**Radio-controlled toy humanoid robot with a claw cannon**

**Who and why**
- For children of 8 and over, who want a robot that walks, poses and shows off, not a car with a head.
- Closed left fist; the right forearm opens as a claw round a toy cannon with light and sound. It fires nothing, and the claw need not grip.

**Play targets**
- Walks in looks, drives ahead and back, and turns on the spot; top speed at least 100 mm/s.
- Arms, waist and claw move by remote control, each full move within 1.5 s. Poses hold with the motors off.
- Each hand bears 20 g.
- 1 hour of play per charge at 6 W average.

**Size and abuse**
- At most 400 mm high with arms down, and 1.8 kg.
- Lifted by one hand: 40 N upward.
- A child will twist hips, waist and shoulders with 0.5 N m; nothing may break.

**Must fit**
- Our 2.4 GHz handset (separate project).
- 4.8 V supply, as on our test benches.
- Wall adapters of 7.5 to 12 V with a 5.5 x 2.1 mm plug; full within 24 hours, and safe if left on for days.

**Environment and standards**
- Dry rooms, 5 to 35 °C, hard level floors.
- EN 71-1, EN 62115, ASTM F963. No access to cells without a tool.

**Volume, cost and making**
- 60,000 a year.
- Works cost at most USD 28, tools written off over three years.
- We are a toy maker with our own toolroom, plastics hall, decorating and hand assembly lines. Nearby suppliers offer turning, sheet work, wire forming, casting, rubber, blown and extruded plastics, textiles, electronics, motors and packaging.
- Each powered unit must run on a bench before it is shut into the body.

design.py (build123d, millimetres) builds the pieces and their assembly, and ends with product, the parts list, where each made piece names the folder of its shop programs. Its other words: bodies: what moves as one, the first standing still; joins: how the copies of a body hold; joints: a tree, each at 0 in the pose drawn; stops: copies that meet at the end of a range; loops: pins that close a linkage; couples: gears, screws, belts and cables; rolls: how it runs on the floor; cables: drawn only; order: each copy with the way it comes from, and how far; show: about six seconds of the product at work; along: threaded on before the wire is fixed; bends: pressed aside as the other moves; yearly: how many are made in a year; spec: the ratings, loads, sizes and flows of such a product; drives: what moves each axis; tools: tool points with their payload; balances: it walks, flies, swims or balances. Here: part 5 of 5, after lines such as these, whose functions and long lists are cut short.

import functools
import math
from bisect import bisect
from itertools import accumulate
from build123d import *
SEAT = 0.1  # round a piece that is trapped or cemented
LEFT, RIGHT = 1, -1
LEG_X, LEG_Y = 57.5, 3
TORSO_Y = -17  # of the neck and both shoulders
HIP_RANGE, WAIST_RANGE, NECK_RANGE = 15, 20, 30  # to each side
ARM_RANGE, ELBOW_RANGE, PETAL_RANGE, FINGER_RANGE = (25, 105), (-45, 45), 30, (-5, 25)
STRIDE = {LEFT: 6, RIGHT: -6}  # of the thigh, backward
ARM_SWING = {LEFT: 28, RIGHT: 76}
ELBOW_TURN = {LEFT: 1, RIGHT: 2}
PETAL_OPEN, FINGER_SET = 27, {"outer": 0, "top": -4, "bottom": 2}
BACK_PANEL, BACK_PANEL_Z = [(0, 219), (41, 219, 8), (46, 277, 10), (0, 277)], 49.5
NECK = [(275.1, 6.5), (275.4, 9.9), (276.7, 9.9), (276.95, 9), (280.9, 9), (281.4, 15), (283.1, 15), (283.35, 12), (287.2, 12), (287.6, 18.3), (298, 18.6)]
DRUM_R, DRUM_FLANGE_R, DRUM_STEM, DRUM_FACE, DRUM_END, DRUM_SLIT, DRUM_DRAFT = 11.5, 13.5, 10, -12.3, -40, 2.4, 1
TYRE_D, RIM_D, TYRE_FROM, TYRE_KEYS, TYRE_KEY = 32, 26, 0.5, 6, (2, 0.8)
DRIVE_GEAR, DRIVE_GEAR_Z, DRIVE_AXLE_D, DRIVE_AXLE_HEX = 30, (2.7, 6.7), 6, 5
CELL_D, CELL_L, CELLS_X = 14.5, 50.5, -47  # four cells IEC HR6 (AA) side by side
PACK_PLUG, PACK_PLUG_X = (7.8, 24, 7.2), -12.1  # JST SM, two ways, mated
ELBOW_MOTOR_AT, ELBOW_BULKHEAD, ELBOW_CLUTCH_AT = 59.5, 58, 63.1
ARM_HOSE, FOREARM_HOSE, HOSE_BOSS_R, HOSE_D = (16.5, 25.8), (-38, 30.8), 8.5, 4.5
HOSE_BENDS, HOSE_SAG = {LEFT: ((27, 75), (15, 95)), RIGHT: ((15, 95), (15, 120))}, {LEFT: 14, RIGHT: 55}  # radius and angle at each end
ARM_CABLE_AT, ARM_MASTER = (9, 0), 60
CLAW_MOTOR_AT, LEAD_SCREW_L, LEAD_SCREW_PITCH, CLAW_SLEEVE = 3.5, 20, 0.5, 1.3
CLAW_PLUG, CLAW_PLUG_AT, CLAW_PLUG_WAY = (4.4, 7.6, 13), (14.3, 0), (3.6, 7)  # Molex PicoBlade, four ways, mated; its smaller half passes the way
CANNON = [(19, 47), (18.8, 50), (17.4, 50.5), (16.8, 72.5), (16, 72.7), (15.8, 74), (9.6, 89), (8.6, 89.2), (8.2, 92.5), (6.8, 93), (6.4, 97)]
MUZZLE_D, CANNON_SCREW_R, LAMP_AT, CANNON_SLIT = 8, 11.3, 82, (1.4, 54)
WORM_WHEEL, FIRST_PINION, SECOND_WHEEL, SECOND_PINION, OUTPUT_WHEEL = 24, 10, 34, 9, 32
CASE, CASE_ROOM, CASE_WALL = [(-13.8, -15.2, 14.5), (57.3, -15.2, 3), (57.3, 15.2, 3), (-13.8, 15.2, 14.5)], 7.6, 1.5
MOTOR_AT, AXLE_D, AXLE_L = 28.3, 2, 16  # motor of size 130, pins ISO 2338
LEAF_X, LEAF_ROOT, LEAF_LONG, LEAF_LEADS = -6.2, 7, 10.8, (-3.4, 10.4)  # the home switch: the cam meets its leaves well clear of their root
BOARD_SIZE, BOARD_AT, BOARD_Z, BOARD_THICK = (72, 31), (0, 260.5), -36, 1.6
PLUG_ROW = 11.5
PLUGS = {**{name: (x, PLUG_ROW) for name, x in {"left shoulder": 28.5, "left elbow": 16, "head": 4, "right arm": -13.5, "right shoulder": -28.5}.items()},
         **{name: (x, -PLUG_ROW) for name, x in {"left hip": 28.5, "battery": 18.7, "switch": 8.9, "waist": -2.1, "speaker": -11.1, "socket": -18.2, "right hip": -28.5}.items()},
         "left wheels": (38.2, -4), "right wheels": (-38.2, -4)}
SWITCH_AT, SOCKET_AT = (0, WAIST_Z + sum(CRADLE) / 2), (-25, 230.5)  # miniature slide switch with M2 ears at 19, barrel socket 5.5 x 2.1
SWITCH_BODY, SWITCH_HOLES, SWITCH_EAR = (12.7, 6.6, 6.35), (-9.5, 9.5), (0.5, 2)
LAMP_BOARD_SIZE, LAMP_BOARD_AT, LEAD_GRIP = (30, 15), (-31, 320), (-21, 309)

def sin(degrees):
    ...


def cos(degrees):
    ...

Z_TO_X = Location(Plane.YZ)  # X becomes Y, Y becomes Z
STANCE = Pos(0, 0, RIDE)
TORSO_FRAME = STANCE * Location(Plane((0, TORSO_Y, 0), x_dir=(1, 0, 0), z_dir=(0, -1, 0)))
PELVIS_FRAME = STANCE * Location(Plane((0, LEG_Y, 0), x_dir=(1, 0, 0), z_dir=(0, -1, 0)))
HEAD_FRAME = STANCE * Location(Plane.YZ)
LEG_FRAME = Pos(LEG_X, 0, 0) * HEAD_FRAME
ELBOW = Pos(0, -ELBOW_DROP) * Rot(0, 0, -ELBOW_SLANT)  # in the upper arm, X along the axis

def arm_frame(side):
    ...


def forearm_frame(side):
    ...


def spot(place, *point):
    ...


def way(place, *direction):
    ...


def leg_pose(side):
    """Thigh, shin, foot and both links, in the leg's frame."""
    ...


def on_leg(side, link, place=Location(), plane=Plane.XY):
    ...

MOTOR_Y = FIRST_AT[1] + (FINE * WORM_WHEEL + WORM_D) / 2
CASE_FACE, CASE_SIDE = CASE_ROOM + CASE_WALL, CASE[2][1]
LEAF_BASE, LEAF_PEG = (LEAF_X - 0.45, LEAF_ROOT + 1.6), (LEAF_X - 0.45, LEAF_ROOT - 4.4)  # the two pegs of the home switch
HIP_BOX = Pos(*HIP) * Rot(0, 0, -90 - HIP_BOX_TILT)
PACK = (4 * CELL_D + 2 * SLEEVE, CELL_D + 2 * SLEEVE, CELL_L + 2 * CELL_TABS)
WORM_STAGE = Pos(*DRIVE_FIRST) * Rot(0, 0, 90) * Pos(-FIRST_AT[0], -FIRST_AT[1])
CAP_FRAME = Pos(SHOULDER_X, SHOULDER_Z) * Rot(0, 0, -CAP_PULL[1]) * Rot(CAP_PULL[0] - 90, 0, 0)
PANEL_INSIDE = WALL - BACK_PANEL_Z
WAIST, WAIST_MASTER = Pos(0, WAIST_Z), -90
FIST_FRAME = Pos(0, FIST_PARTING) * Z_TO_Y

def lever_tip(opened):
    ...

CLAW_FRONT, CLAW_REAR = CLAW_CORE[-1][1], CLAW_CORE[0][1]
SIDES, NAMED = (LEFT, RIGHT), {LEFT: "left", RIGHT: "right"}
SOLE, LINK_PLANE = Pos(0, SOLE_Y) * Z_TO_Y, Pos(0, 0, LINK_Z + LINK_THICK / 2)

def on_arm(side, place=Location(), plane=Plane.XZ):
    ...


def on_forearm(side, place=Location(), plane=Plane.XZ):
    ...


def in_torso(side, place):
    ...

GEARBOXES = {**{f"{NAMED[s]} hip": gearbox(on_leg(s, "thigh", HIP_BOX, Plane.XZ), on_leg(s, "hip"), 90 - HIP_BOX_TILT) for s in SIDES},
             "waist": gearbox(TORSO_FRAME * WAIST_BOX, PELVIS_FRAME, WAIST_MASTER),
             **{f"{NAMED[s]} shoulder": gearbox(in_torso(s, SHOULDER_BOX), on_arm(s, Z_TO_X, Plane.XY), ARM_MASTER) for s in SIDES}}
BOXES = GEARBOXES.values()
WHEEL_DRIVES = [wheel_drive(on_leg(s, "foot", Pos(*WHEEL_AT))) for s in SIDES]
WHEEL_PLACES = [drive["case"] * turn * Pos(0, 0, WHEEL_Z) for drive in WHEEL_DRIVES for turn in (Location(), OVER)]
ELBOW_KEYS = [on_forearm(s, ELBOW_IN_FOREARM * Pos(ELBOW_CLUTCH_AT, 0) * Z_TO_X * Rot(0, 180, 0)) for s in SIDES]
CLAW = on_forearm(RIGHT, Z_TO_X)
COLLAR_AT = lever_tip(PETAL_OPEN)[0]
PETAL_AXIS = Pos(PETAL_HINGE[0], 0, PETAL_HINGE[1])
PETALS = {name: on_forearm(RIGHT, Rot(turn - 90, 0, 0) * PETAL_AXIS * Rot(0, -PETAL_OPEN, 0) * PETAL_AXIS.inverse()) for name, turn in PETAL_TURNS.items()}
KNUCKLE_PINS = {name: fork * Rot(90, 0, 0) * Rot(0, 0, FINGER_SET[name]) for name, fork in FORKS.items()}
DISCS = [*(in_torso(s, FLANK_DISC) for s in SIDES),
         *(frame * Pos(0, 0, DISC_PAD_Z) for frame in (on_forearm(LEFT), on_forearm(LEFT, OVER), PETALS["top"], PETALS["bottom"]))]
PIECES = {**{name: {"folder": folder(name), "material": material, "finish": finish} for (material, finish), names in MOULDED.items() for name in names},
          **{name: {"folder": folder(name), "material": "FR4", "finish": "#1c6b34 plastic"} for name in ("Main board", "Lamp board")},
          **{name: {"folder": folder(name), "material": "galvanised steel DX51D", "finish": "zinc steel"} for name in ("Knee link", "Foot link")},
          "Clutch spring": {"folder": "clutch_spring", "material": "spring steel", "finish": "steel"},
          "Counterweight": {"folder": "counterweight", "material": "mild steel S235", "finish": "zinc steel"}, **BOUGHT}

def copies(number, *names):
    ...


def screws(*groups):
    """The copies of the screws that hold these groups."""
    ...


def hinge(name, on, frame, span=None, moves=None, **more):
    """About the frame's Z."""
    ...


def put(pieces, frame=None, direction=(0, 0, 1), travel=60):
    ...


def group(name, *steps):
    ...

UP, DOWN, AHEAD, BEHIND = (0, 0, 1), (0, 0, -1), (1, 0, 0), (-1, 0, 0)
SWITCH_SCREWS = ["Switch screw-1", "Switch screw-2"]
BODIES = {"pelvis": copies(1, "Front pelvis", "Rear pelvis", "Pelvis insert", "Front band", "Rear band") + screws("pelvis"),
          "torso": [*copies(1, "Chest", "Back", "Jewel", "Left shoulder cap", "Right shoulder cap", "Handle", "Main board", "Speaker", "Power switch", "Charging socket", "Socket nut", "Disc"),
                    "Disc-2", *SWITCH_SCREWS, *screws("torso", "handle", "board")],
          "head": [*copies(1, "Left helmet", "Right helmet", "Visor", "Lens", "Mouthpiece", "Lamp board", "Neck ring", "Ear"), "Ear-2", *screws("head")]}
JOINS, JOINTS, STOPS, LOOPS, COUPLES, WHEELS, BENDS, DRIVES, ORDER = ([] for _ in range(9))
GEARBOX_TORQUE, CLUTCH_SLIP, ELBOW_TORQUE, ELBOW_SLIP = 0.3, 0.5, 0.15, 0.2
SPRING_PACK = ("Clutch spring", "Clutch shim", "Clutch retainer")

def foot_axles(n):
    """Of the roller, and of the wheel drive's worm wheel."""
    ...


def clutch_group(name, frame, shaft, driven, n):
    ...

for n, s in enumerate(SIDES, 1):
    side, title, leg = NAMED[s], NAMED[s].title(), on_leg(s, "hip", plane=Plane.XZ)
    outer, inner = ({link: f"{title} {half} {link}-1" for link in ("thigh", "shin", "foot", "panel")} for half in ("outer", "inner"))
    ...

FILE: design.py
# Wheel drives. The worm holds a foot still while its motor is off: in a stride one foot stands and the other is driven, and opposite ways they turn the robot on the spot.
# A motor stalls at 0.12 N m on its axle; the tyres slip at about half of that
for n, (s, drive) in enumerate(zip(SIDES, WHEEL_DRIVES), 1):
    name, frame, pair = f"{NAMED[s]} wheels", drive["case"], (2 * n - 1, 2 * n)
    worm_copy, worm_wheel_copy = copies(len(BOXES) + n, "Worm", "Worm wheel")
    BODIES |= {name: [f"Drive axle-{n}", *(piece for k in pair for piece in copies(k, "Wheel", "Tyre")), *screws(name)],
               f"{name} worm wheel": [worm_wheel_copy], f"{name} rotor": [f"Wheel motor rotor-{n}", worm_copy]}
    JOINS += [[worm_copy, f"Wheel motor rotor-{n}", "press"], *([*copies(k, "Tyre", "Wheel"), "press"] for k in pair)]
    JOINTS += [hinge(body, f"{NAMED[s]} foot", drive[place]) for body, place in ((name, "case"), (f"{name} worm wheel", "first"), (f"{name} rotor", "worm"))]
    COUPLES += [{"follows": f"{name} worm wheel", "drive": name, "ratio": -DRIVE_GEAR / FIRST_PINION, "between": [worm_wheel_copy, f"Drive axle-{n}"]},
                {"follows": f"{name} rotor", "drive": f"{name} worm wheel", "ratio": WORM_WHEEL, "between": [worm_copy, worm_wheel_copy]}]
    DRIVES.append({"joint": name, "by": copies(n, "Wheel motor", "Wheel motor rotor"), "rated": 0.04, "peak": 0.11, "speed": 500})
    WHEELS.append([name, *(f"Tyre-{k}" for k in pair)])
    ORDER += [group(f"{name} motor", put(copies(n, "Wheel motor", "Wheel motor rotor")), put(worm_copy, frame, (0, -1, 0), 10)),
              *(group(f"wheel {k}", put(f"Wheel-{k}"), put(f"Tyre-{k}", WHEEL_PLACES[k - 1], DOWN, 10)) for k in pair),
              group(f"{NAMED[s]} drive", put(f"Drive case-{n}"),
                    *(put(piece, frame, DOWN, 30) for piece in (foot_axles(n)[1], f"Drive axle-{n}", worm_wheel_copy, f"@{name} motor", f"Drive lid-{n}", screws(f"{NAMED[s]} drive"))),
                    *(put(piece, WHEEL_PLACES[k - 1], UP, 12) for k, screw_copy in zip(pair, screws(name)) for piece in (f"@wheel {k}", screw_copy)))]

# Arms
for n, s in enumerate(SIDES, 1):
    side, title = NAMED[s], NAMED[s].title()
    BODIES |= {f"{side} upper arm": [*copies(1, f"{title} front arm", f"{title} rear arm"), f"Elbow gearmotor-{n}", f"Hose socket-{2 * n - 1}", *screws(f"{side} arm")],
               f"{side} forearm": [*copies(1, f"{title} top forearm", f"{title} bottom forearm"), f"Hose socket-{2 * n}", *screws(f"{side} forearm"),
                                   *copies(n, "Elbow shaft", "Elbow hub", "Elbow key"), *copies(len(BOXES) + n, *SPRING_PACK)]}
    JOINS.append([*copies(n, "Elbow hub", "Elbow shaft"), "press"])
    JOINTS += [hinge(f"{side} shoulder", "torso", on_arm(s, Rot(0, -90, 0), Plane.XY), [end - ARM_SWING[s] for end in ARM_RANGE], f"{side} upper arm"),
               hinge(f"{side} elbow", f"{side} upper arm", on_arm(s, ELBOW * Pos(ELBOW_BULKHEAD, 0) * Z_TO_X, Plane.XY), [end - ELBOW_TURN[s] for end in ELBOW_RANGE], f"{side} forearm")]
    DRIVES.append({"joint": f"{side} elbow", "by": copies(n, "Elbow gearmotor", "Elbow shaft"), "rated": ELBOW_TORQUE, "peak": ELBOW_SLIP, "speed": 240})
    front, rear = f"{title} front arm-1", f"{title} rear arm-1"
    STOPS += [{"joint": f"{side} shoulder", "at": end - ARM_SWING[s], "between": [rear, half]} for end, half in zip(ARM_RANGE, ("Back-1", "Chest-1"))]
    STOPS += [{"joint": f"{side} elbow", "at": end - ELBOW_TURN[s], "between": [arm, f"{title} {half} forearm-1"]} for end, arm, half in zip(ELBOW_RANGE, (front, rear), ("top", "bottom"))]
BODIES["left forearm"] += [*copies(1, "Wrist guard", "Fist back", "Fist palm"), "Disc-3", "Disc-4", *screws("fist")]
JOINS += [["Wrist guard-1", "Left top forearm-1", "glue"], ["Disc-3", "Left top forearm-1", "glue"], ["Disc-4", "Left bottom forearm-1", "glue"]]

# Claw
BODIES["right forearm"] += [*copies(1, "Claw frame", "Cannon", "Cannon lamp", "Claw gearmotor", "Claw plug", "Motor screw"), "Motor screw-2", *screws("cannon")]
BODIES |= {"collar": copies(1, "Claw collar", "Nut carrier", "Collar nut"), "claw screw": ["Claw screw-1"]}
CLAW_TRAVEL = [lever_tip(opened)[0] - COLLAR_AT for opened in (0, PETAL_RANGE)]
# The collar slips off the carrier's notches at about 25 N (3 N at a fingertip), and clicks on again when the claw next runs to its ends
JOINS += [["Collar nut-1", "Nut carrier-1", "press"], ["Claw collar-1", "Nut carrier-1", "snap"],
          ["Cannon lamp-1", "Cannon-1", "glue"], ["Disc-5", "Top petal-1", "glue"], ["Disc-6", "Bottom petal-1", "glue"]]
JOINTS += [{**hinge("claw", "right forearm", CLAW * Pos(0, 0, COLLAR_AT), CLAW_TRAVEL, "collar"), "type": "slide"}, hinge("claw screw", "right forearm", CLAW * Pos(0, 0, CLAW_MOTOR_AT))]
# The motor turns the screw, and the screw draws the collar; here, as in the gearboxes, the train is counted back from its output
COUPLES.append({"follows": "claw screw", "drive": "claw", "ratio": -360 / LEAD_SCREW_PITCH, "between": ["Claw screw-1", "Collar nut-1"]})
DRIVES.append({"joint": "claw", "by": ["Claw gearmotor-1", "Claw screw-1"], "rated": 8, "peak": 20, "speed": 10})
FIRST = {"left elbow": {"left shoulder": 45}, "right shoulder": {"claw": CLAW_TRAVEL[0]}}  # the controller's moves that keep the hands off the thighs
JOINTS = [{**joint, "after": FIRST[joint["name"]]} if joint["name"] in FIRST else joint for joint in JOINTS]
FINGER_HALVES = {"outer": copies(1, "Thumb hole half", "Thumb peg half"), "top": copies(1, "Finger hole half", "Finger peg half"), "bottom": copies(2, "Finger hole half", "Finger peg half")}
for n, (name, frame) in enumerate(PETALS.items(), 1):
    leaf, rings, disc = f"{name.title()} petal-1", [f"Finger ring-{2 * n - k}" for k in (0, 1)], [f"Disc-{n + 3}"] * (name != "outer")
    BODIES |= {f"{name} petal": [leaf, f"Fork cover-{n}", *disc, *screws(name)], f"{name} finger": FINGER_HALVES[name] + rings}
    JOINS.append([*FINGER_HALVES[name], "glue"])
    finger_range = [end - FINGER_SET[name] for end in FINGER_RANGE]
    JOINTS += [hinge(f"{name} petal", "right forearm", frame * PETAL_AXIS * Rot(90, 0, 0)),
               hinge(f"{name} finger", f"{name} petal", KNUCKLE_PINS[name], finger_range, holds_by=[rings[0], leaf])]
    STOPS += [{"joint": f"{name} finger", "at": end, "between": [FINGER_HALVES[name][1], mate]} for end, mate in zip(finger_range, (leaf, f"Fork cover-{n}"))]
    STOPS.append({"joint": "claw", "at": CLAW_TRAVEL[1], "between": [leaf, "Claw frame-1"]})
    LOOPS.append({"between": ["collar", f"{name} petal"], "type": "slot", "at": spot(frame, lever_tip(0)[0], 0, lever_tip(0)[1]), "axis": way(frame, 0, 1, 0),
                  "along": way(frame * Rot(0, PETAL_OPEN, 0), 0, 0, 1)})
    ORDER += [group(f"{name} finger", put(FINGER_HALVES[name][0]), put(FINGER_HALVES[name][1], KNUCKLE_PINS[name], UP, 10),
                    put(rings[1], KNUCKLE_PINS[name], UP, 5), put(rings[0], KNUCKLE_PINS[name], DOWN, 5)),
              group(f"{name} petal", put(leaf), *([put(disc, frame, UP, 10)] if disc else []), put(f"@{name} finger", frame, DOWN, 30),
                    put(f"Fork cover-{n}", frame, DOWN, 20), put(screws(name), frame, DOWN, 15))]

# Waist, neck and the five gearboxes: each has the body that carries it, and the one that its shaft is keyed in
JOINS += [["Pelvis insert-1", "Front pelvis-1", "glue"], ["Jewel-1", "Chest-1", "glue"], ["Speaker-1", "Back-1", "glue"],
          *([piece, "Chest-1", "glue"] for piece in ("Left shoulder cap-1", "Right shoulder cap-1", "Disc-1", "Disc-2")),
          *([piece, "Left helmet-1", "glue"] for piece in copies(1, "Ear", "Lens", "Mouthpiece", "Visor")), ["Ear-2", "Right helmet-1", "glue"]]
JOINTS = [hinge("waist", "pelvis", PELVIS_FRAME * WAIST, [-WAIST_RANGE, WAIST_RANGE], "torso"), *JOINTS,
          hinge("neck", "torso", STANCE * Pos(0, TORSO_Y, NECK[7][0]), [-NECK_RANGE, NECK_RANGE], "head", holds_by=["Neck ring-1", "Back-1"])]
STOPS += [{"joint": "neck", "at": s * NECK_RANGE, "between": [helmet, "Back-1"]} for s, helmet in ((1, "Right helmet-1"), (-1, "Left helmet-1"))]
DRIVEN = {"left hip": ("left thigh", "pelvis"), "right hip": ("right thigh", "pelvis"), "waist": ("torso", "pelvis"),
          "left shoulder": ("torso", "left upper arm"), "right shoulder": ("torso", "right upper arm")}
for n, (name, box) in enumerate(GEARBOXES.items(), 1):
    (carrier, keyed), frame, axles = DRIVEN[name], box["case"], [f"Axle-{2 * n - k}" for k in (0, 1)]
    joint = next(joint for joint in JOINTS if joint["name"] == name)
    sense = round(Vector(joint["axis"]).dot(Vector(way(frame, *UP)))) * (1 if joint["on"] == carrier else -1)
    BODIES[carrier] += [*copies(n, "Gear case", "Gear lid", "Home switch", "Motor"), *axles, *screws(name)]
    BODIES[keyed] += copies(n, "Output shaft", "Output gear", *SPRING_PACK)
    BODIES |= {f"{name} middle gear": copies(n, "Middle gear"), f"{name} worm wheel": copies(n, "Worm wheel"), f"{name} rotor": copies(n, "Motor rotor", "Worm")}
    JOINS += [[*copies(n, "Worm", "Motor rotor"), "press"], [*copies(n, "Home switch", "Gear lid"), "glue"]]
    JOINTS += [hinge(f"{name} {part}", carrier, box[place]) for part, place in (("middle gear", "middle"), ("worm wheel", "first"), ("rotor", "worm"))]
    COUPLES += [{"follows": f"{name} middle gear", "drive": name, "ratio": -sense * OUTPUT_WHEEL / SECOND_PINION, "between": copies(n, "Middle gear", "Output gear")},
                {"follows": f"{name} worm wheel", "drive": f"{name} middle gear", "ratio": -SECOND_WHEEL / FIRST_PINION, "between": copies(n, "Worm wheel", "Middle gear")},
                {"follows": f"{name} rotor", "drive": f"{name} worm wheel", "ratio": WORM_WHEEL, "between": copies(n, "Worm", "Worm wheel")}]
    BENDS.append(copies(n, "Home switch", "Output shaft"))
    DRIVES.append({"joint": name, "by": copies(n, "Motor", "Motor rotor"), "rated": GEARBOX_TORQUE, "peak": CLUTCH_SLIP, "speed": 120})
    ORDER += [group(f"{name} motor", put(copies(n, "Motor", "Motor rotor")), put(f"Worm-{n}", frame, BEHIND, 10)),
              group(f"{name} lid", put(f"Gear lid-{n}"), put(f"Home switch-{n}", frame, DOWN, 10)),
              clutch_group(name, frame, *copies(n, "Output shaft", "Output gear"), n),
              group(f"{name} gearbox", put(f"Gear case-{n}"), put(axles, frame, UP, 20), *(put(piece, frame, UP, 30) for piece in (f"@{name} clutch", f"Worm wheel-{n}")),
                    *(put(piece, frame, UP, 25) for piece in (f"@{name} motor", f"Middle gear-{n}", f"@{name} lid", screws(name))))]

for n, s in enumerate(SIDES, 1):
    side, title, leg, foot = NAMED[s], NAMED[s].title(), on_leg(s, "hip", plane=Plane.XZ), on_leg(s, "foot", SOLE, Plane.XZ)
    half = lambda which, link: f"{title} {which} {link}-1"
    load = [piece for piece in BODIES[f"{side} foot"] if piece.startswith(("Battery", "Counterweight"))]
    ORDER += [group(f"{side} sole", put(f"Sole-{n}"), put(load, foot, UP, 20), put(f"@{side} drive", foot, UP, 20), put(screws(f"{side} drive ears"), foot, UP, 45)),
              group(f"{side} leg", put(half("inner", "shin")), put(half("inner", "thigh"), leg, DOWN), put(half("inner", "foot"), leg, DOWN),
                    *(put(piece, leg, UP) for piece in (f"{title} hip drum-1", copies(n, "Knee link", "Foot link"), f"@{side} hip gearbox", foot_axles(n)[0], f"Roller-{n}",
                                                       half("outer", "shin"), half("outer", "thigh"), half("outer", "foot"))),
                    put(screws(f"{side} thigh", f"{side} shin", f"{side} foot"), leg, DOWN), put(half("inner", "panel"), leg, DOWN, 30),
                    put([half("outer", "panel"), f"Ankle hub-{n}", f"{title} hip cover-1"], leg, UP, 30), put(screws(f"{side} hip cover"), leg, UP, 15),
                    put(f"Knee cap-{n}", on_leg(s, "thigh"), BEHIND, 20),
                    put(f"@{side} sole", foot, DOWN, 55), put(screws(f"{side} sole"), foot, DOWN, 15))]
PETAL_WAY = [(-0.4, 0, 3), (-18, 0, 26)]  # out of the collar's groove, and on behind its stop
FIST_PLACE, FOREARM_PLACE = on_forearm(LEFT, FIST_FRAME), {s: on_forearm(s) for s in SIDES}
ORDER += [group("fist", put("Fist back-1"), put("Fist palm-1", FIST_PLACE, DOWN, 20), put(screws("fist"), FIST_PLACE, DOWN, 40)),
          group("carrier", put("Nut carrier-1"), put("Collar nut-1", CLAW, UP, 8)),
          group("cannon", put("Cannon-1"), put("Cannon lamp-1", CLAW, DOWN, 50)),
          group("claw", put("Claw frame-1"), put(["Claw gearmotor-1", "Claw screw-1"], CLAW, UP, 90), put(["Motor screw-1", "Motor screw-2"], CLAW, DOWN, 30),
                put("Claw plug-1", CLAW, UP, 20), put("@cannon", CLAW, UP, 10), put(screws("cannon"), CLAW, DOWN, 85),
                {**put("@carrier", CLAW, DOWN, 30), "lead": LEAD_SCREW_PITCH, "at": spot(CLAW)}, put("Claw collar-1", CLAW, DOWN, 30),
                *({"put": [f"@{name} petal"], "path": [way(frame * Rot(0, PETAL_OPEN, 0), *move) for move in PETAL_WAY]} for name, frame in PETALS.items()))]
for n, s in enumerate(SIDES, 1):
    side, title, arm, forearm = NAMED[s], NAMED[s].title(), on_arm(s), FOREARM_PLACE[s]
    ORDER += [clutch_group(f"{side} elbow", ELBOW_KEYS[n - 1], *copies(n, "Elbow hub", "Elbow key"), len(BOXES) + n),
              group(f"{side} elbow", put(copies(n, "Elbow gearmotor", "Elbow shaft")), put(f"@{side} elbow clutch", ELBOW_KEYS[n - 1], DOWN, 12)),
              group(f"{side} upper arm", put(f"{title} front arm-1"), put([f"@{side} elbow"], arm, DOWN, 30), put(f"Hose socket-{2 * n - 1}", arm, DOWN, 30),
                    put(f"{title} rear arm-1", arm, DOWN, 40), put(screws(f"{side} arm"), arm, DOWN, 30)),
              group(f"{side} arm", put("@fist" if s == LEFT else "@claw"), put(f"{title} top forearm-1", forearm, UP), put(f"@{side} upper arm", forearm, DOWN),
                    put(f"Hose socket-{2 * n}", forearm, DOWN, 40), put(f"{title} bottom forearm-1", forearm, DOWN), put(screws(f"{side} forearm"), forearm, DOWN, 50),
                    *([put("Disc-3", forearm, UP, 10), put("Disc-4", forearm, DOWN, 10), put("Wrist guard-1", forearm, (0, 1, 0), 20)] if s == LEFT else []),
                    put(f"@{side} shoulder gearbox", arm, BEHIND, 30))]
ORDER += [group("head", put("Right helmet-1"), *(put(piece, HEAD_FRAME, UP, 50) for piece in (copies(1, "Visor", "Lamp board"), "Left helmet-1", screws("head"), "Ear-1")),
                put("Ear-2", HEAD_FRAME, DOWN, 10), put(copies(1, "Lens", "Mouthpiece"), HEAD_FRAME, BEHIND, 10), put("Neck ring-1", Location(), DOWN, 10)),
          group("lower body", put("@waist gearbox"), put("Front band-1", TORSO_FRAME, UP, 40), put("Rear band-1", TORSO_FRAME, DOWN, 40), put("Rear pelvis-1", TORSO_FRAME, DOWN),
                *({"put": [f"@{NAMED[s]} leg"], "path": [[0, -8, 0], [s * 50, 0, 0]]} for s in SIDES),
                put("Front pelvis-1", TORSO_FRAME, UP, 45), put("Pelvis insert-1", TORSO_FRAME, UP, 10), put(screws("pelvis"), TORSO_FRAME, DOWN)),
          # Each group is plugged into the board as it is laid in the open back: battery, hips and waist before the shoulders' gearboxes come in their way
          put("Back-1"), put(copies(1, "Speaker", "Power switch"), TORSO_FRAME), put(["Charging socket-1", *SWITCH_SCREWS], TORSO_FRAME, DOWN, 20),
          *(put(piece, TORSO_FRAME, UP, 90) for piece in ("Socket nut-1", "Main board-1", screws("board"), "@lower body", "@left arm", "@right arm", "@head", "Chest-1", "Jewel-1")),
          *(put(piece, TORSO_FRAME, DOWN) for piece in (screws("torso"), "Handle-1", screws("handle"))),
          *(put(f"Disc-{n}", DISCS[n - 1], UP, 8) for n in (1, 2)), *(put(f"{NAMED[s].title()} shoulder cap-1", in_torso(s, CAP_FRAME), UP, 40) for s in SIDES)]


def run(body, frame, *points, side=LEFT):
    """Points of a cable on one body; three more numbers give its direction there. On the right side they are mirrored."""
    flip = lambda v: Vector(side * v[0], *v[1:])
    return [(body, flip(spot(frame, *p[:3])), flip(way(frame, *p[3:])) if p[3:] else None) for p in points]


def cable(d, finish, *runs):
    stations = [station for part in runs for station in part]
    points = [point for _, point, _ in stations]
    legs = [(b - a).normalized() for a, b in zip(points, points[1:])]
    ways = [a + b for a, b in zip([legs[0], *legs], [*legs, legs[-1]])]
    return {"d": d, "finish": finish, "through": [[body, tuple(point), tuple((given or free).normalized())] for (body, point, given), free in zip(stations, ways)]}

def twin(d, *runs, across=None):
    """A red and a black lead side by side. They start at a plug, on two neighbouring pins."""
    through, leads = cable(d, RED, *runs)["through"], {1: [], -1: []}
    across = Vector(across or (AHEAD if through[0][1][2] > BOARD_AT[1] else BEHIND))  # toward the plug's first pin
    for k, (body, point, direction) in enumerate(through):
        across = (across - Vector(direction) * across.dot(Vector(direction))).normalized()
        for hand, lead in leads.items():
            lead.append([body, tuple(Vector(point) + across * hand * (d / 2 if k else 1)), direction])
    return [{"d": d, "finish": finish, "through": lead} for finish, lead in zip((RED, BLACK), leads.values())]


def to_board(d, *runs):
    return twin(d, backward(*runs))


def torso(*points, side=LEFT):
    return run("torso", TORSO_FRAME, *points, side=side)


def plug(name, along=0):
    """along: from the plug's middle toward its first pin."""
    return run("torso", TORSO_FRAME * Pos(*BOARD_AT, BOARD_Z) * Pos(*PLUGS[name]), (along * PLUGS[name][1] / PLUG_ROW, 0, 0.5, *DOWN))


def backward(*runs):
    return [(body, point, given and -given) for part in runs[::-1] for body, point, given in part[::-1]]


def from_the_motor(body, frame):
    return run(body, frame, (MOTOR_AT + 27.2, MOTOR_Y - 8, 4, *AHEAD), (CASE[1][0] + 1, MOTOR_Y - 8, 4, *AHEAD))


def motor_leads(name):
    return from_the_motor(DRIVEN[name][0], GEARBOXES[name]["case"])


def switch_leads(name, *more):
    x, y = LEAF_LEADS
    return run(DRIVEN[name][0], GEARBOXES[name]["case"], (LEAF_BASE[0] + 1.5, LEAF_BASE[1] + 1, 3), (x, y, CASE_FACE, *UP), (x + 4.5, y, CASE_FACE + 4.5, *AHEAD), *more)


def up_the_thigh(s, x):
    """Past the gearbox, through the hip drum and the pelvis, and close by the waist's pivot."""
    thigh = run(f"{NAMED[s]} thigh", LEG_FRAME * leg_pose(s)["thigh"], (x, 116, -14), (x + 1.5, 131, -13.5), (x + 2.5, 140, -12.6), side=s)
    drum = run("pelvis", LEG_FRAME, (x, 150.4, -12.5, 0, 1, 0), (x, 154.2, -13.7), (x, 155.2, -17.5, *DOWN), (x, 155.2, DRUM_END + 1, *DOWN), side=s)
    return thigh + drum + run("pelvis", PELVIS_FRAME, (12.5, 163, -2), (9.5, 184, -5), side=s) + torso((10, 204, -23), (19.5, 227, -21.5), (22.5, 239, -24), side=s)


def into_the_arm(s):
    """Behind the shoulder's gearbox, and through the arm's root beside its shaft."""
    x, y = ARM_CABLE_AT
    return torso((27, 277, -25), (41, 289, -21), (62, 296, -21), (76, 299.5, -17), side=s) + run(f"{NAMED[s]} upper arm", arm_frame(s), (-8, x, y, *AHEAD), (-1, x, y, *AHEAD), side=s)


def hose(s):
    """Out of each socket in an arc, both leaning the way that the hose sags."""
    def arc(at, toward, radius, bend, way):
        lean, (x, y) = Vector(toward * cos(HOSE_SAG[s]), 0, -sin(HOSE_SAG[s])), at
        points = [(Vector(x, y + 2 + radius * sin(turn)) + lean * radius * (1 - cos(turn)), lean * sin(turn) + Vector(0, cos(turn))) for turn in (bend * k / 4 for k in range(5))]
        return [(x, y - 3, 0, 0, way, 0), *((*point, *(direction * way)) for point, direction in points)][::way]

    return (run(f"{NAMED[s]} upper arm", arm_frame(s) * ELBOW, *arc(ARM_HOSE, 1, *HOSE_BENDS[s][0], 1), side=s)
            + run(f"{NAMED[s]} forearm", forearm_frame(s), *arc(FOREARM_HOSE, -1, *HOSE_BENDS[s][1], -1), side=s))


def to_the_claw_plug(along):
    y, end = along / 2 + 1, CLAW_FRONT - CLAW_PLUG[2] - SEAT
    return (backward(plug("right arm", along)) + into_the_arm(RIGHT) + run("right upper arm", arm_frame(RIGHT) * ELBOW, (7, 15.5, 0), side=RIGHT) + hose(RIGHT)
            + run("right forearm", CLAW, (19, 6, -36), (11, 10, -24), (12, 8, 12), (CLAW_PLUG_AT[0], y, end - 3, *UP), (CLAW_PLUG_AT[0], y, end - 0.1, *UP)))


def from_the_claw_plug(y, *points):
    return twin(THIN_LEAD, run("right forearm", CLAW, (CLAW_PLUG_AT[0] - 1, y, CLAW_FRONT, *UP), *points), across=way(CLAW, 0, 1, 0))


# Supply: a 4.8 V NiMH pack with its own PTC fuse and a keyed plug in the left foot, 22 AWG twin lead to the main board, there a 3 A resettable fuse,
#   and the power switch in the back, which cuts every drive.
#   Rail VM, 4.8 V, 3 A (three gearboxes at their rated torque, or the hips and the wheels in a walk; the controller runs no more at once): four DRV8411 double bridges of 1.5 A a channel,
#   4 A peak, two DRV8837 bridges of 1.8 A, the speaker stage, the lamps.
#   Rail 3V3, 0.1 A: controller and radio.
#   Switched off, the pack is on the charging socket: a current source of two transistors passes 0.1 A from any adapter of 7.5 to 12 V, and less as it warms. That is under a tenth of its capacity, which it bears for days.
# Each DRV8411 channel has a sense resistor that limits its motor's current; the controller reads those of waist, elbows and claw, and cuts a drive that stalls or misses its home switch.
#   Their fault outputs share one input.
# Hips, waist, shoulders: 130 motor (1.7 ohms, 3.8 mN m/A), limited to 2 A, and its home switch; 26 and 28 AWG twin leads to one 4-way plug each.
#   With 0.76 ohms of pack, bridge and leads, and 0.34 of efficiency in the gears, a joint gives 0.3 N m at 120 degrees a second and 1 A. Bridges: U3 left shoulder, U4 waist and left hip, U6 right hip and shoulder.
# Wheels: 130 motor (4 ohms, 1.2 A stalled) in each foot; 26 AWG twin lead through ankle, knee, hip and waist to a 2-way plug. Bridges: U9 left, U10 right.
# Elbows and claw: N20 motors, limited to 0.83 and 0.43 A. They find home by running slowly onto their stops until the current rises, short of what slips their clutches.
#   28 AWG twin leads through the arm's root; the claw's and the cannon lamp's go on through the right hose to a plug under the cannon. Bridges: U3 left elbow, U5 right elbow and claw.
# Visor lamps: twin lead through the neck. Speaker: twin lead. There are no brakes, encoders or fans.
THIN_LEAD, LEAD, POWER_LEAD, RED, BLACK = 0.8, 1.0, 1.4, "red plastic", "black plastic"
SWITCH_TAGS, FOOT_PLACE = PANEL_INSIDE + SWITCH_BODY[2] + 4.1, on_leg(LEFT, "foot")
SWITCH_LEADS = torso((SWITCH_AT[0] + 2.3, SWITCH_AT[1], SWITCH_TAGS, *UP), (3.2, 234.5, -26), (5.8, 240.5, -22), (9, 247, -26))
PACK_LEADS = run("left foot", FOOT_PLACE, (CELLS_X + PACK[0] / 2 - 2, 15.5, 21), (-12, 17.6, 21), (-7, 12.5, 21), (-10.5, 7.5, 18.5), (PACK_PLUG_X, 7, PACK_PLUG[1] / 2 + 0.1, *DOWN))
CABLES = [*twin(POWER_LEAD, backward(PACK_LEADS), across=UP),
          *to_board(POWER_LEAD, run("left foot", FOOT_PLACE, (PACK_PLUG_X, 7, -PACK_PLUG[1] / 2 - 0.1, *DOWN), (-10.5, 8, -18), (-6, 14, -21), (-4, 24, -18), (-3, 36, -15.5)),
                    run("left shin", on_leg(LEFT, "shin"), (-1, 60, -14), (1, 95, -14)), up_the_thigh(LEFT, LEG_Y - 2), plug("battery")),
          *to_board(POWER_LEAD, SWITCH_LEADS, plug("switch", 1.25)),
          cable(LEAD, "yellow plastic", torso((SWITCH_AT[0] - 4.7, SWITCH_AT[1], SWITCH_TAGS, *UP), (-2.5, 234, -26.5), (2, 239.5, -22.5), (7, 246, -25)), plug("switch", -2.5)),
          *to_board(LEAD, torso((*SOCKET_AT, 13.1 - BACK_PANEL_Z, *UP), (-23.5, 234, -29), (-20, 243, -26.5)), plug("socket")),
          *to_board(THIN_LEAD, torso((-3, 243.5, PANEL_INSIDE + 3.7, *UP), (-5, 241, -34), (-8.5, 243.5, -29)), plug("speaker")),
          *to_board(THIN_LEAD, run("head", HEAD_FRAME, (LAMP_BOARD_AT[0] + 0.3, 316, 0, *AHEAD), (*LEAD_GRIP, 0), (TORSO_Y, 292, 0)),
                    torso((0, 276, 0, 0, -1, 0), (1, 268, -8), (3, 269.5, -22)), plug("head")),
          *to_board(LEAD, motor_leads("waist"), torso((5, 264, -12), (0, 257, -24)), plug("waist", 2)),
          *to_board(THIN_LEAD, switch_leads("waist", (18, 17, 12.5), (50, 17, 12.5)), torso((-11, 263, -6), (-4, 258, -23)), plug("waist", -2)),
          *twin(THIN_LEAD, to_the_claw_plug(0)), *from_the_claw_plug(1, (8, 1, 53), (2, 0, CLAW_FRONT - 1, *DOWN), (4, 0, CLAW_MOTOR_AT + 25.7, *DOWN)),
          *twin(THIN_LEAD, to_the_claw_plug(-4)), *from_the_claw_plug(-1, (1.3, 0, LAMP_AT - 4.1, *UP))]
for s, drive in zip(SIDES, WHEEL_DRIVES):
    side = NAMED[s]
    hip, shoulder, thigh = f"{side} hip", f"{side} shoulder", LEG_FRAME * leg_pose(s)["thigh"]
    round_the_gearbox = (run(f"{side} thigh", thigh * HIP_BOX, (20, -15, 12), (22, -17.5, 2), (30, -17, -4.5, *AHEAD), (54, -17, -5), (62, -10, -5), side=s)
                         + run(f"{side} thigh", thigh, (-1, 98, -8), (LEG_Y, 104, -14), side=s))
    CABLES += [cable(HOSE_D, "black rubber", hose(s)),
               *to_board(LEAD, motor_leads(hip), run(f"{side} thigh", thigh, (-4 - 2 * s, 97, -2), (0, 98, -9), (LEG_Y - 1, 104, -14), side=s), up_the_thigh(s, LEG_Y - 0.6), plug(hip, 2)),
               *to_board(THIN_LEAD, switch_leads(hip, (12, 3, 13.5)), round_the_gearbox, up_the_thigh(s, LEG_Y + 0.6), plug(hip, -2)),
               *twin(LEAD, backward(from_the_motor(f"{side} foot", drive["case"] * WORM_STAGE), run(f"{side} shin", LEG_FRAME * leg_pose(s)["shin"], (11, 66, -2), (5, 95, -14), side=s),
                                    up_the_thigh(s, LEG_Y + 1.8), torso((29, 249, -22.5), (36, 255, -25), side=s), plug(f"{side} wheels")), across=(0, 0, -s)),
               *to_board(LEAD, motor_leads(shoulder), torso((27, 248, -5 - 7 * s), (22, 255, -20), (25, 266, -26), side=s), plug(shoulder, 2)),
               *to_board(THIN_LEAD, switch_leads(shoulder, (16, 5, 14)), torso((39, 285, -9), (31, 274, -22), side=s), plug(shoulder, -2)),
               *twin(THIN_LEAD, backward(plug("left elbow") if s == LEFT else plug("right arm", 4)), into_the_arm(s),
                     run(f"{side} upper arm", arm_frame(s) * ELBOW, (7, 15.3, 0), (19, 14.2, 0), (27, 7, 0), (ELBOW_MOTOR_AT - 25.7, 4, 0, *AHEAD), side=s))]

GAIT = HIP_RANGE - 1


def step(stride, walked):
    """The hips swing to that stride of the left leg, and the wheels have then carried the robot so far."""
    return {name: value for s in SIDES for name, value in ((f"{NAMED[s]} hip", s * stride - STRIDE[s]), (f"{NAMED[s]} wheels", round(360 * walked / (math.pi * TYRE_D))))}


product = {
    "name": "Remote-controlled toy humanoid with a claw cannon",
    "yearly": 60000,
    "pieces": PIECES, "bodies": BODIES, "joins": JOINS, "joints": JOINTS, "stops": STOPS, "loops": LOOPS, "couples": COUPLES, "bends": BENDS,
    "drives": DRIVES, "cables": CABLES, "order": ORDER,
    "tools": [{"on": "Fist palm-1", "at": spot(FOREARM_PLACE[LEFT], 70, 0, 0), "payload_kg": 0.02}, {"on": "Cannon-1", "at": spot(CLAW, 0, 0, CANNON[-1][1]), "payload_kg": 0.02}],
    "balances": True, "rolls": {"along": [0, -1, 0], "wheels": WHEELS, "driven_by": "left wheels"},
    "show": [{"move": {**step(-GAIT, 38), "waist": 6, "claw": CLAW_TRAVEL[0]}, "seconds": 0.9},
             {"move": {**step(GAIT, 89), "waist": -6, "left shoulder": 50, "right shoulder": -30}, "seconds": 0.9},
             {"move": {**step(-GAIT, 140), "waist": 6, "left elbow": 35, "right elbow": -30}, "seconds": 0.9},
             {"move": {**step(STRIDE[LEFT], 178), "waist": 0, "neck": 20}, "seconds": 0.8},
             {"move": {"right shoulder": 15, "right elbow": 0, "claw": CLAW_TRAVEL[1], "neck": -15}, "seconds": 1.1},
             {"light": True, "seconds": 0.6},
             {"move": {**step(-GAIT, 140), "waist": 6, "left shoulder": 0, "left elbow": 0}, "seconds": 0.9},
             {"move": {**step(STRIDE[LEFT], 102), "waist": 0, "right shoulder": 0, "claw": 0, "neck": 0}, "seconds": 0.9}],
    "spec": {"size": [None, None, 350], "grams": 1600, "volts": 4.8, "watts": 6, "run_hours": 1,
             "loads": [{"on": "Handle-1", "newtons": 40, "way": UP}, *({"joint": name, "newton_metres": CLUTCH_SLIP} for name in DRIVEN)]},
}
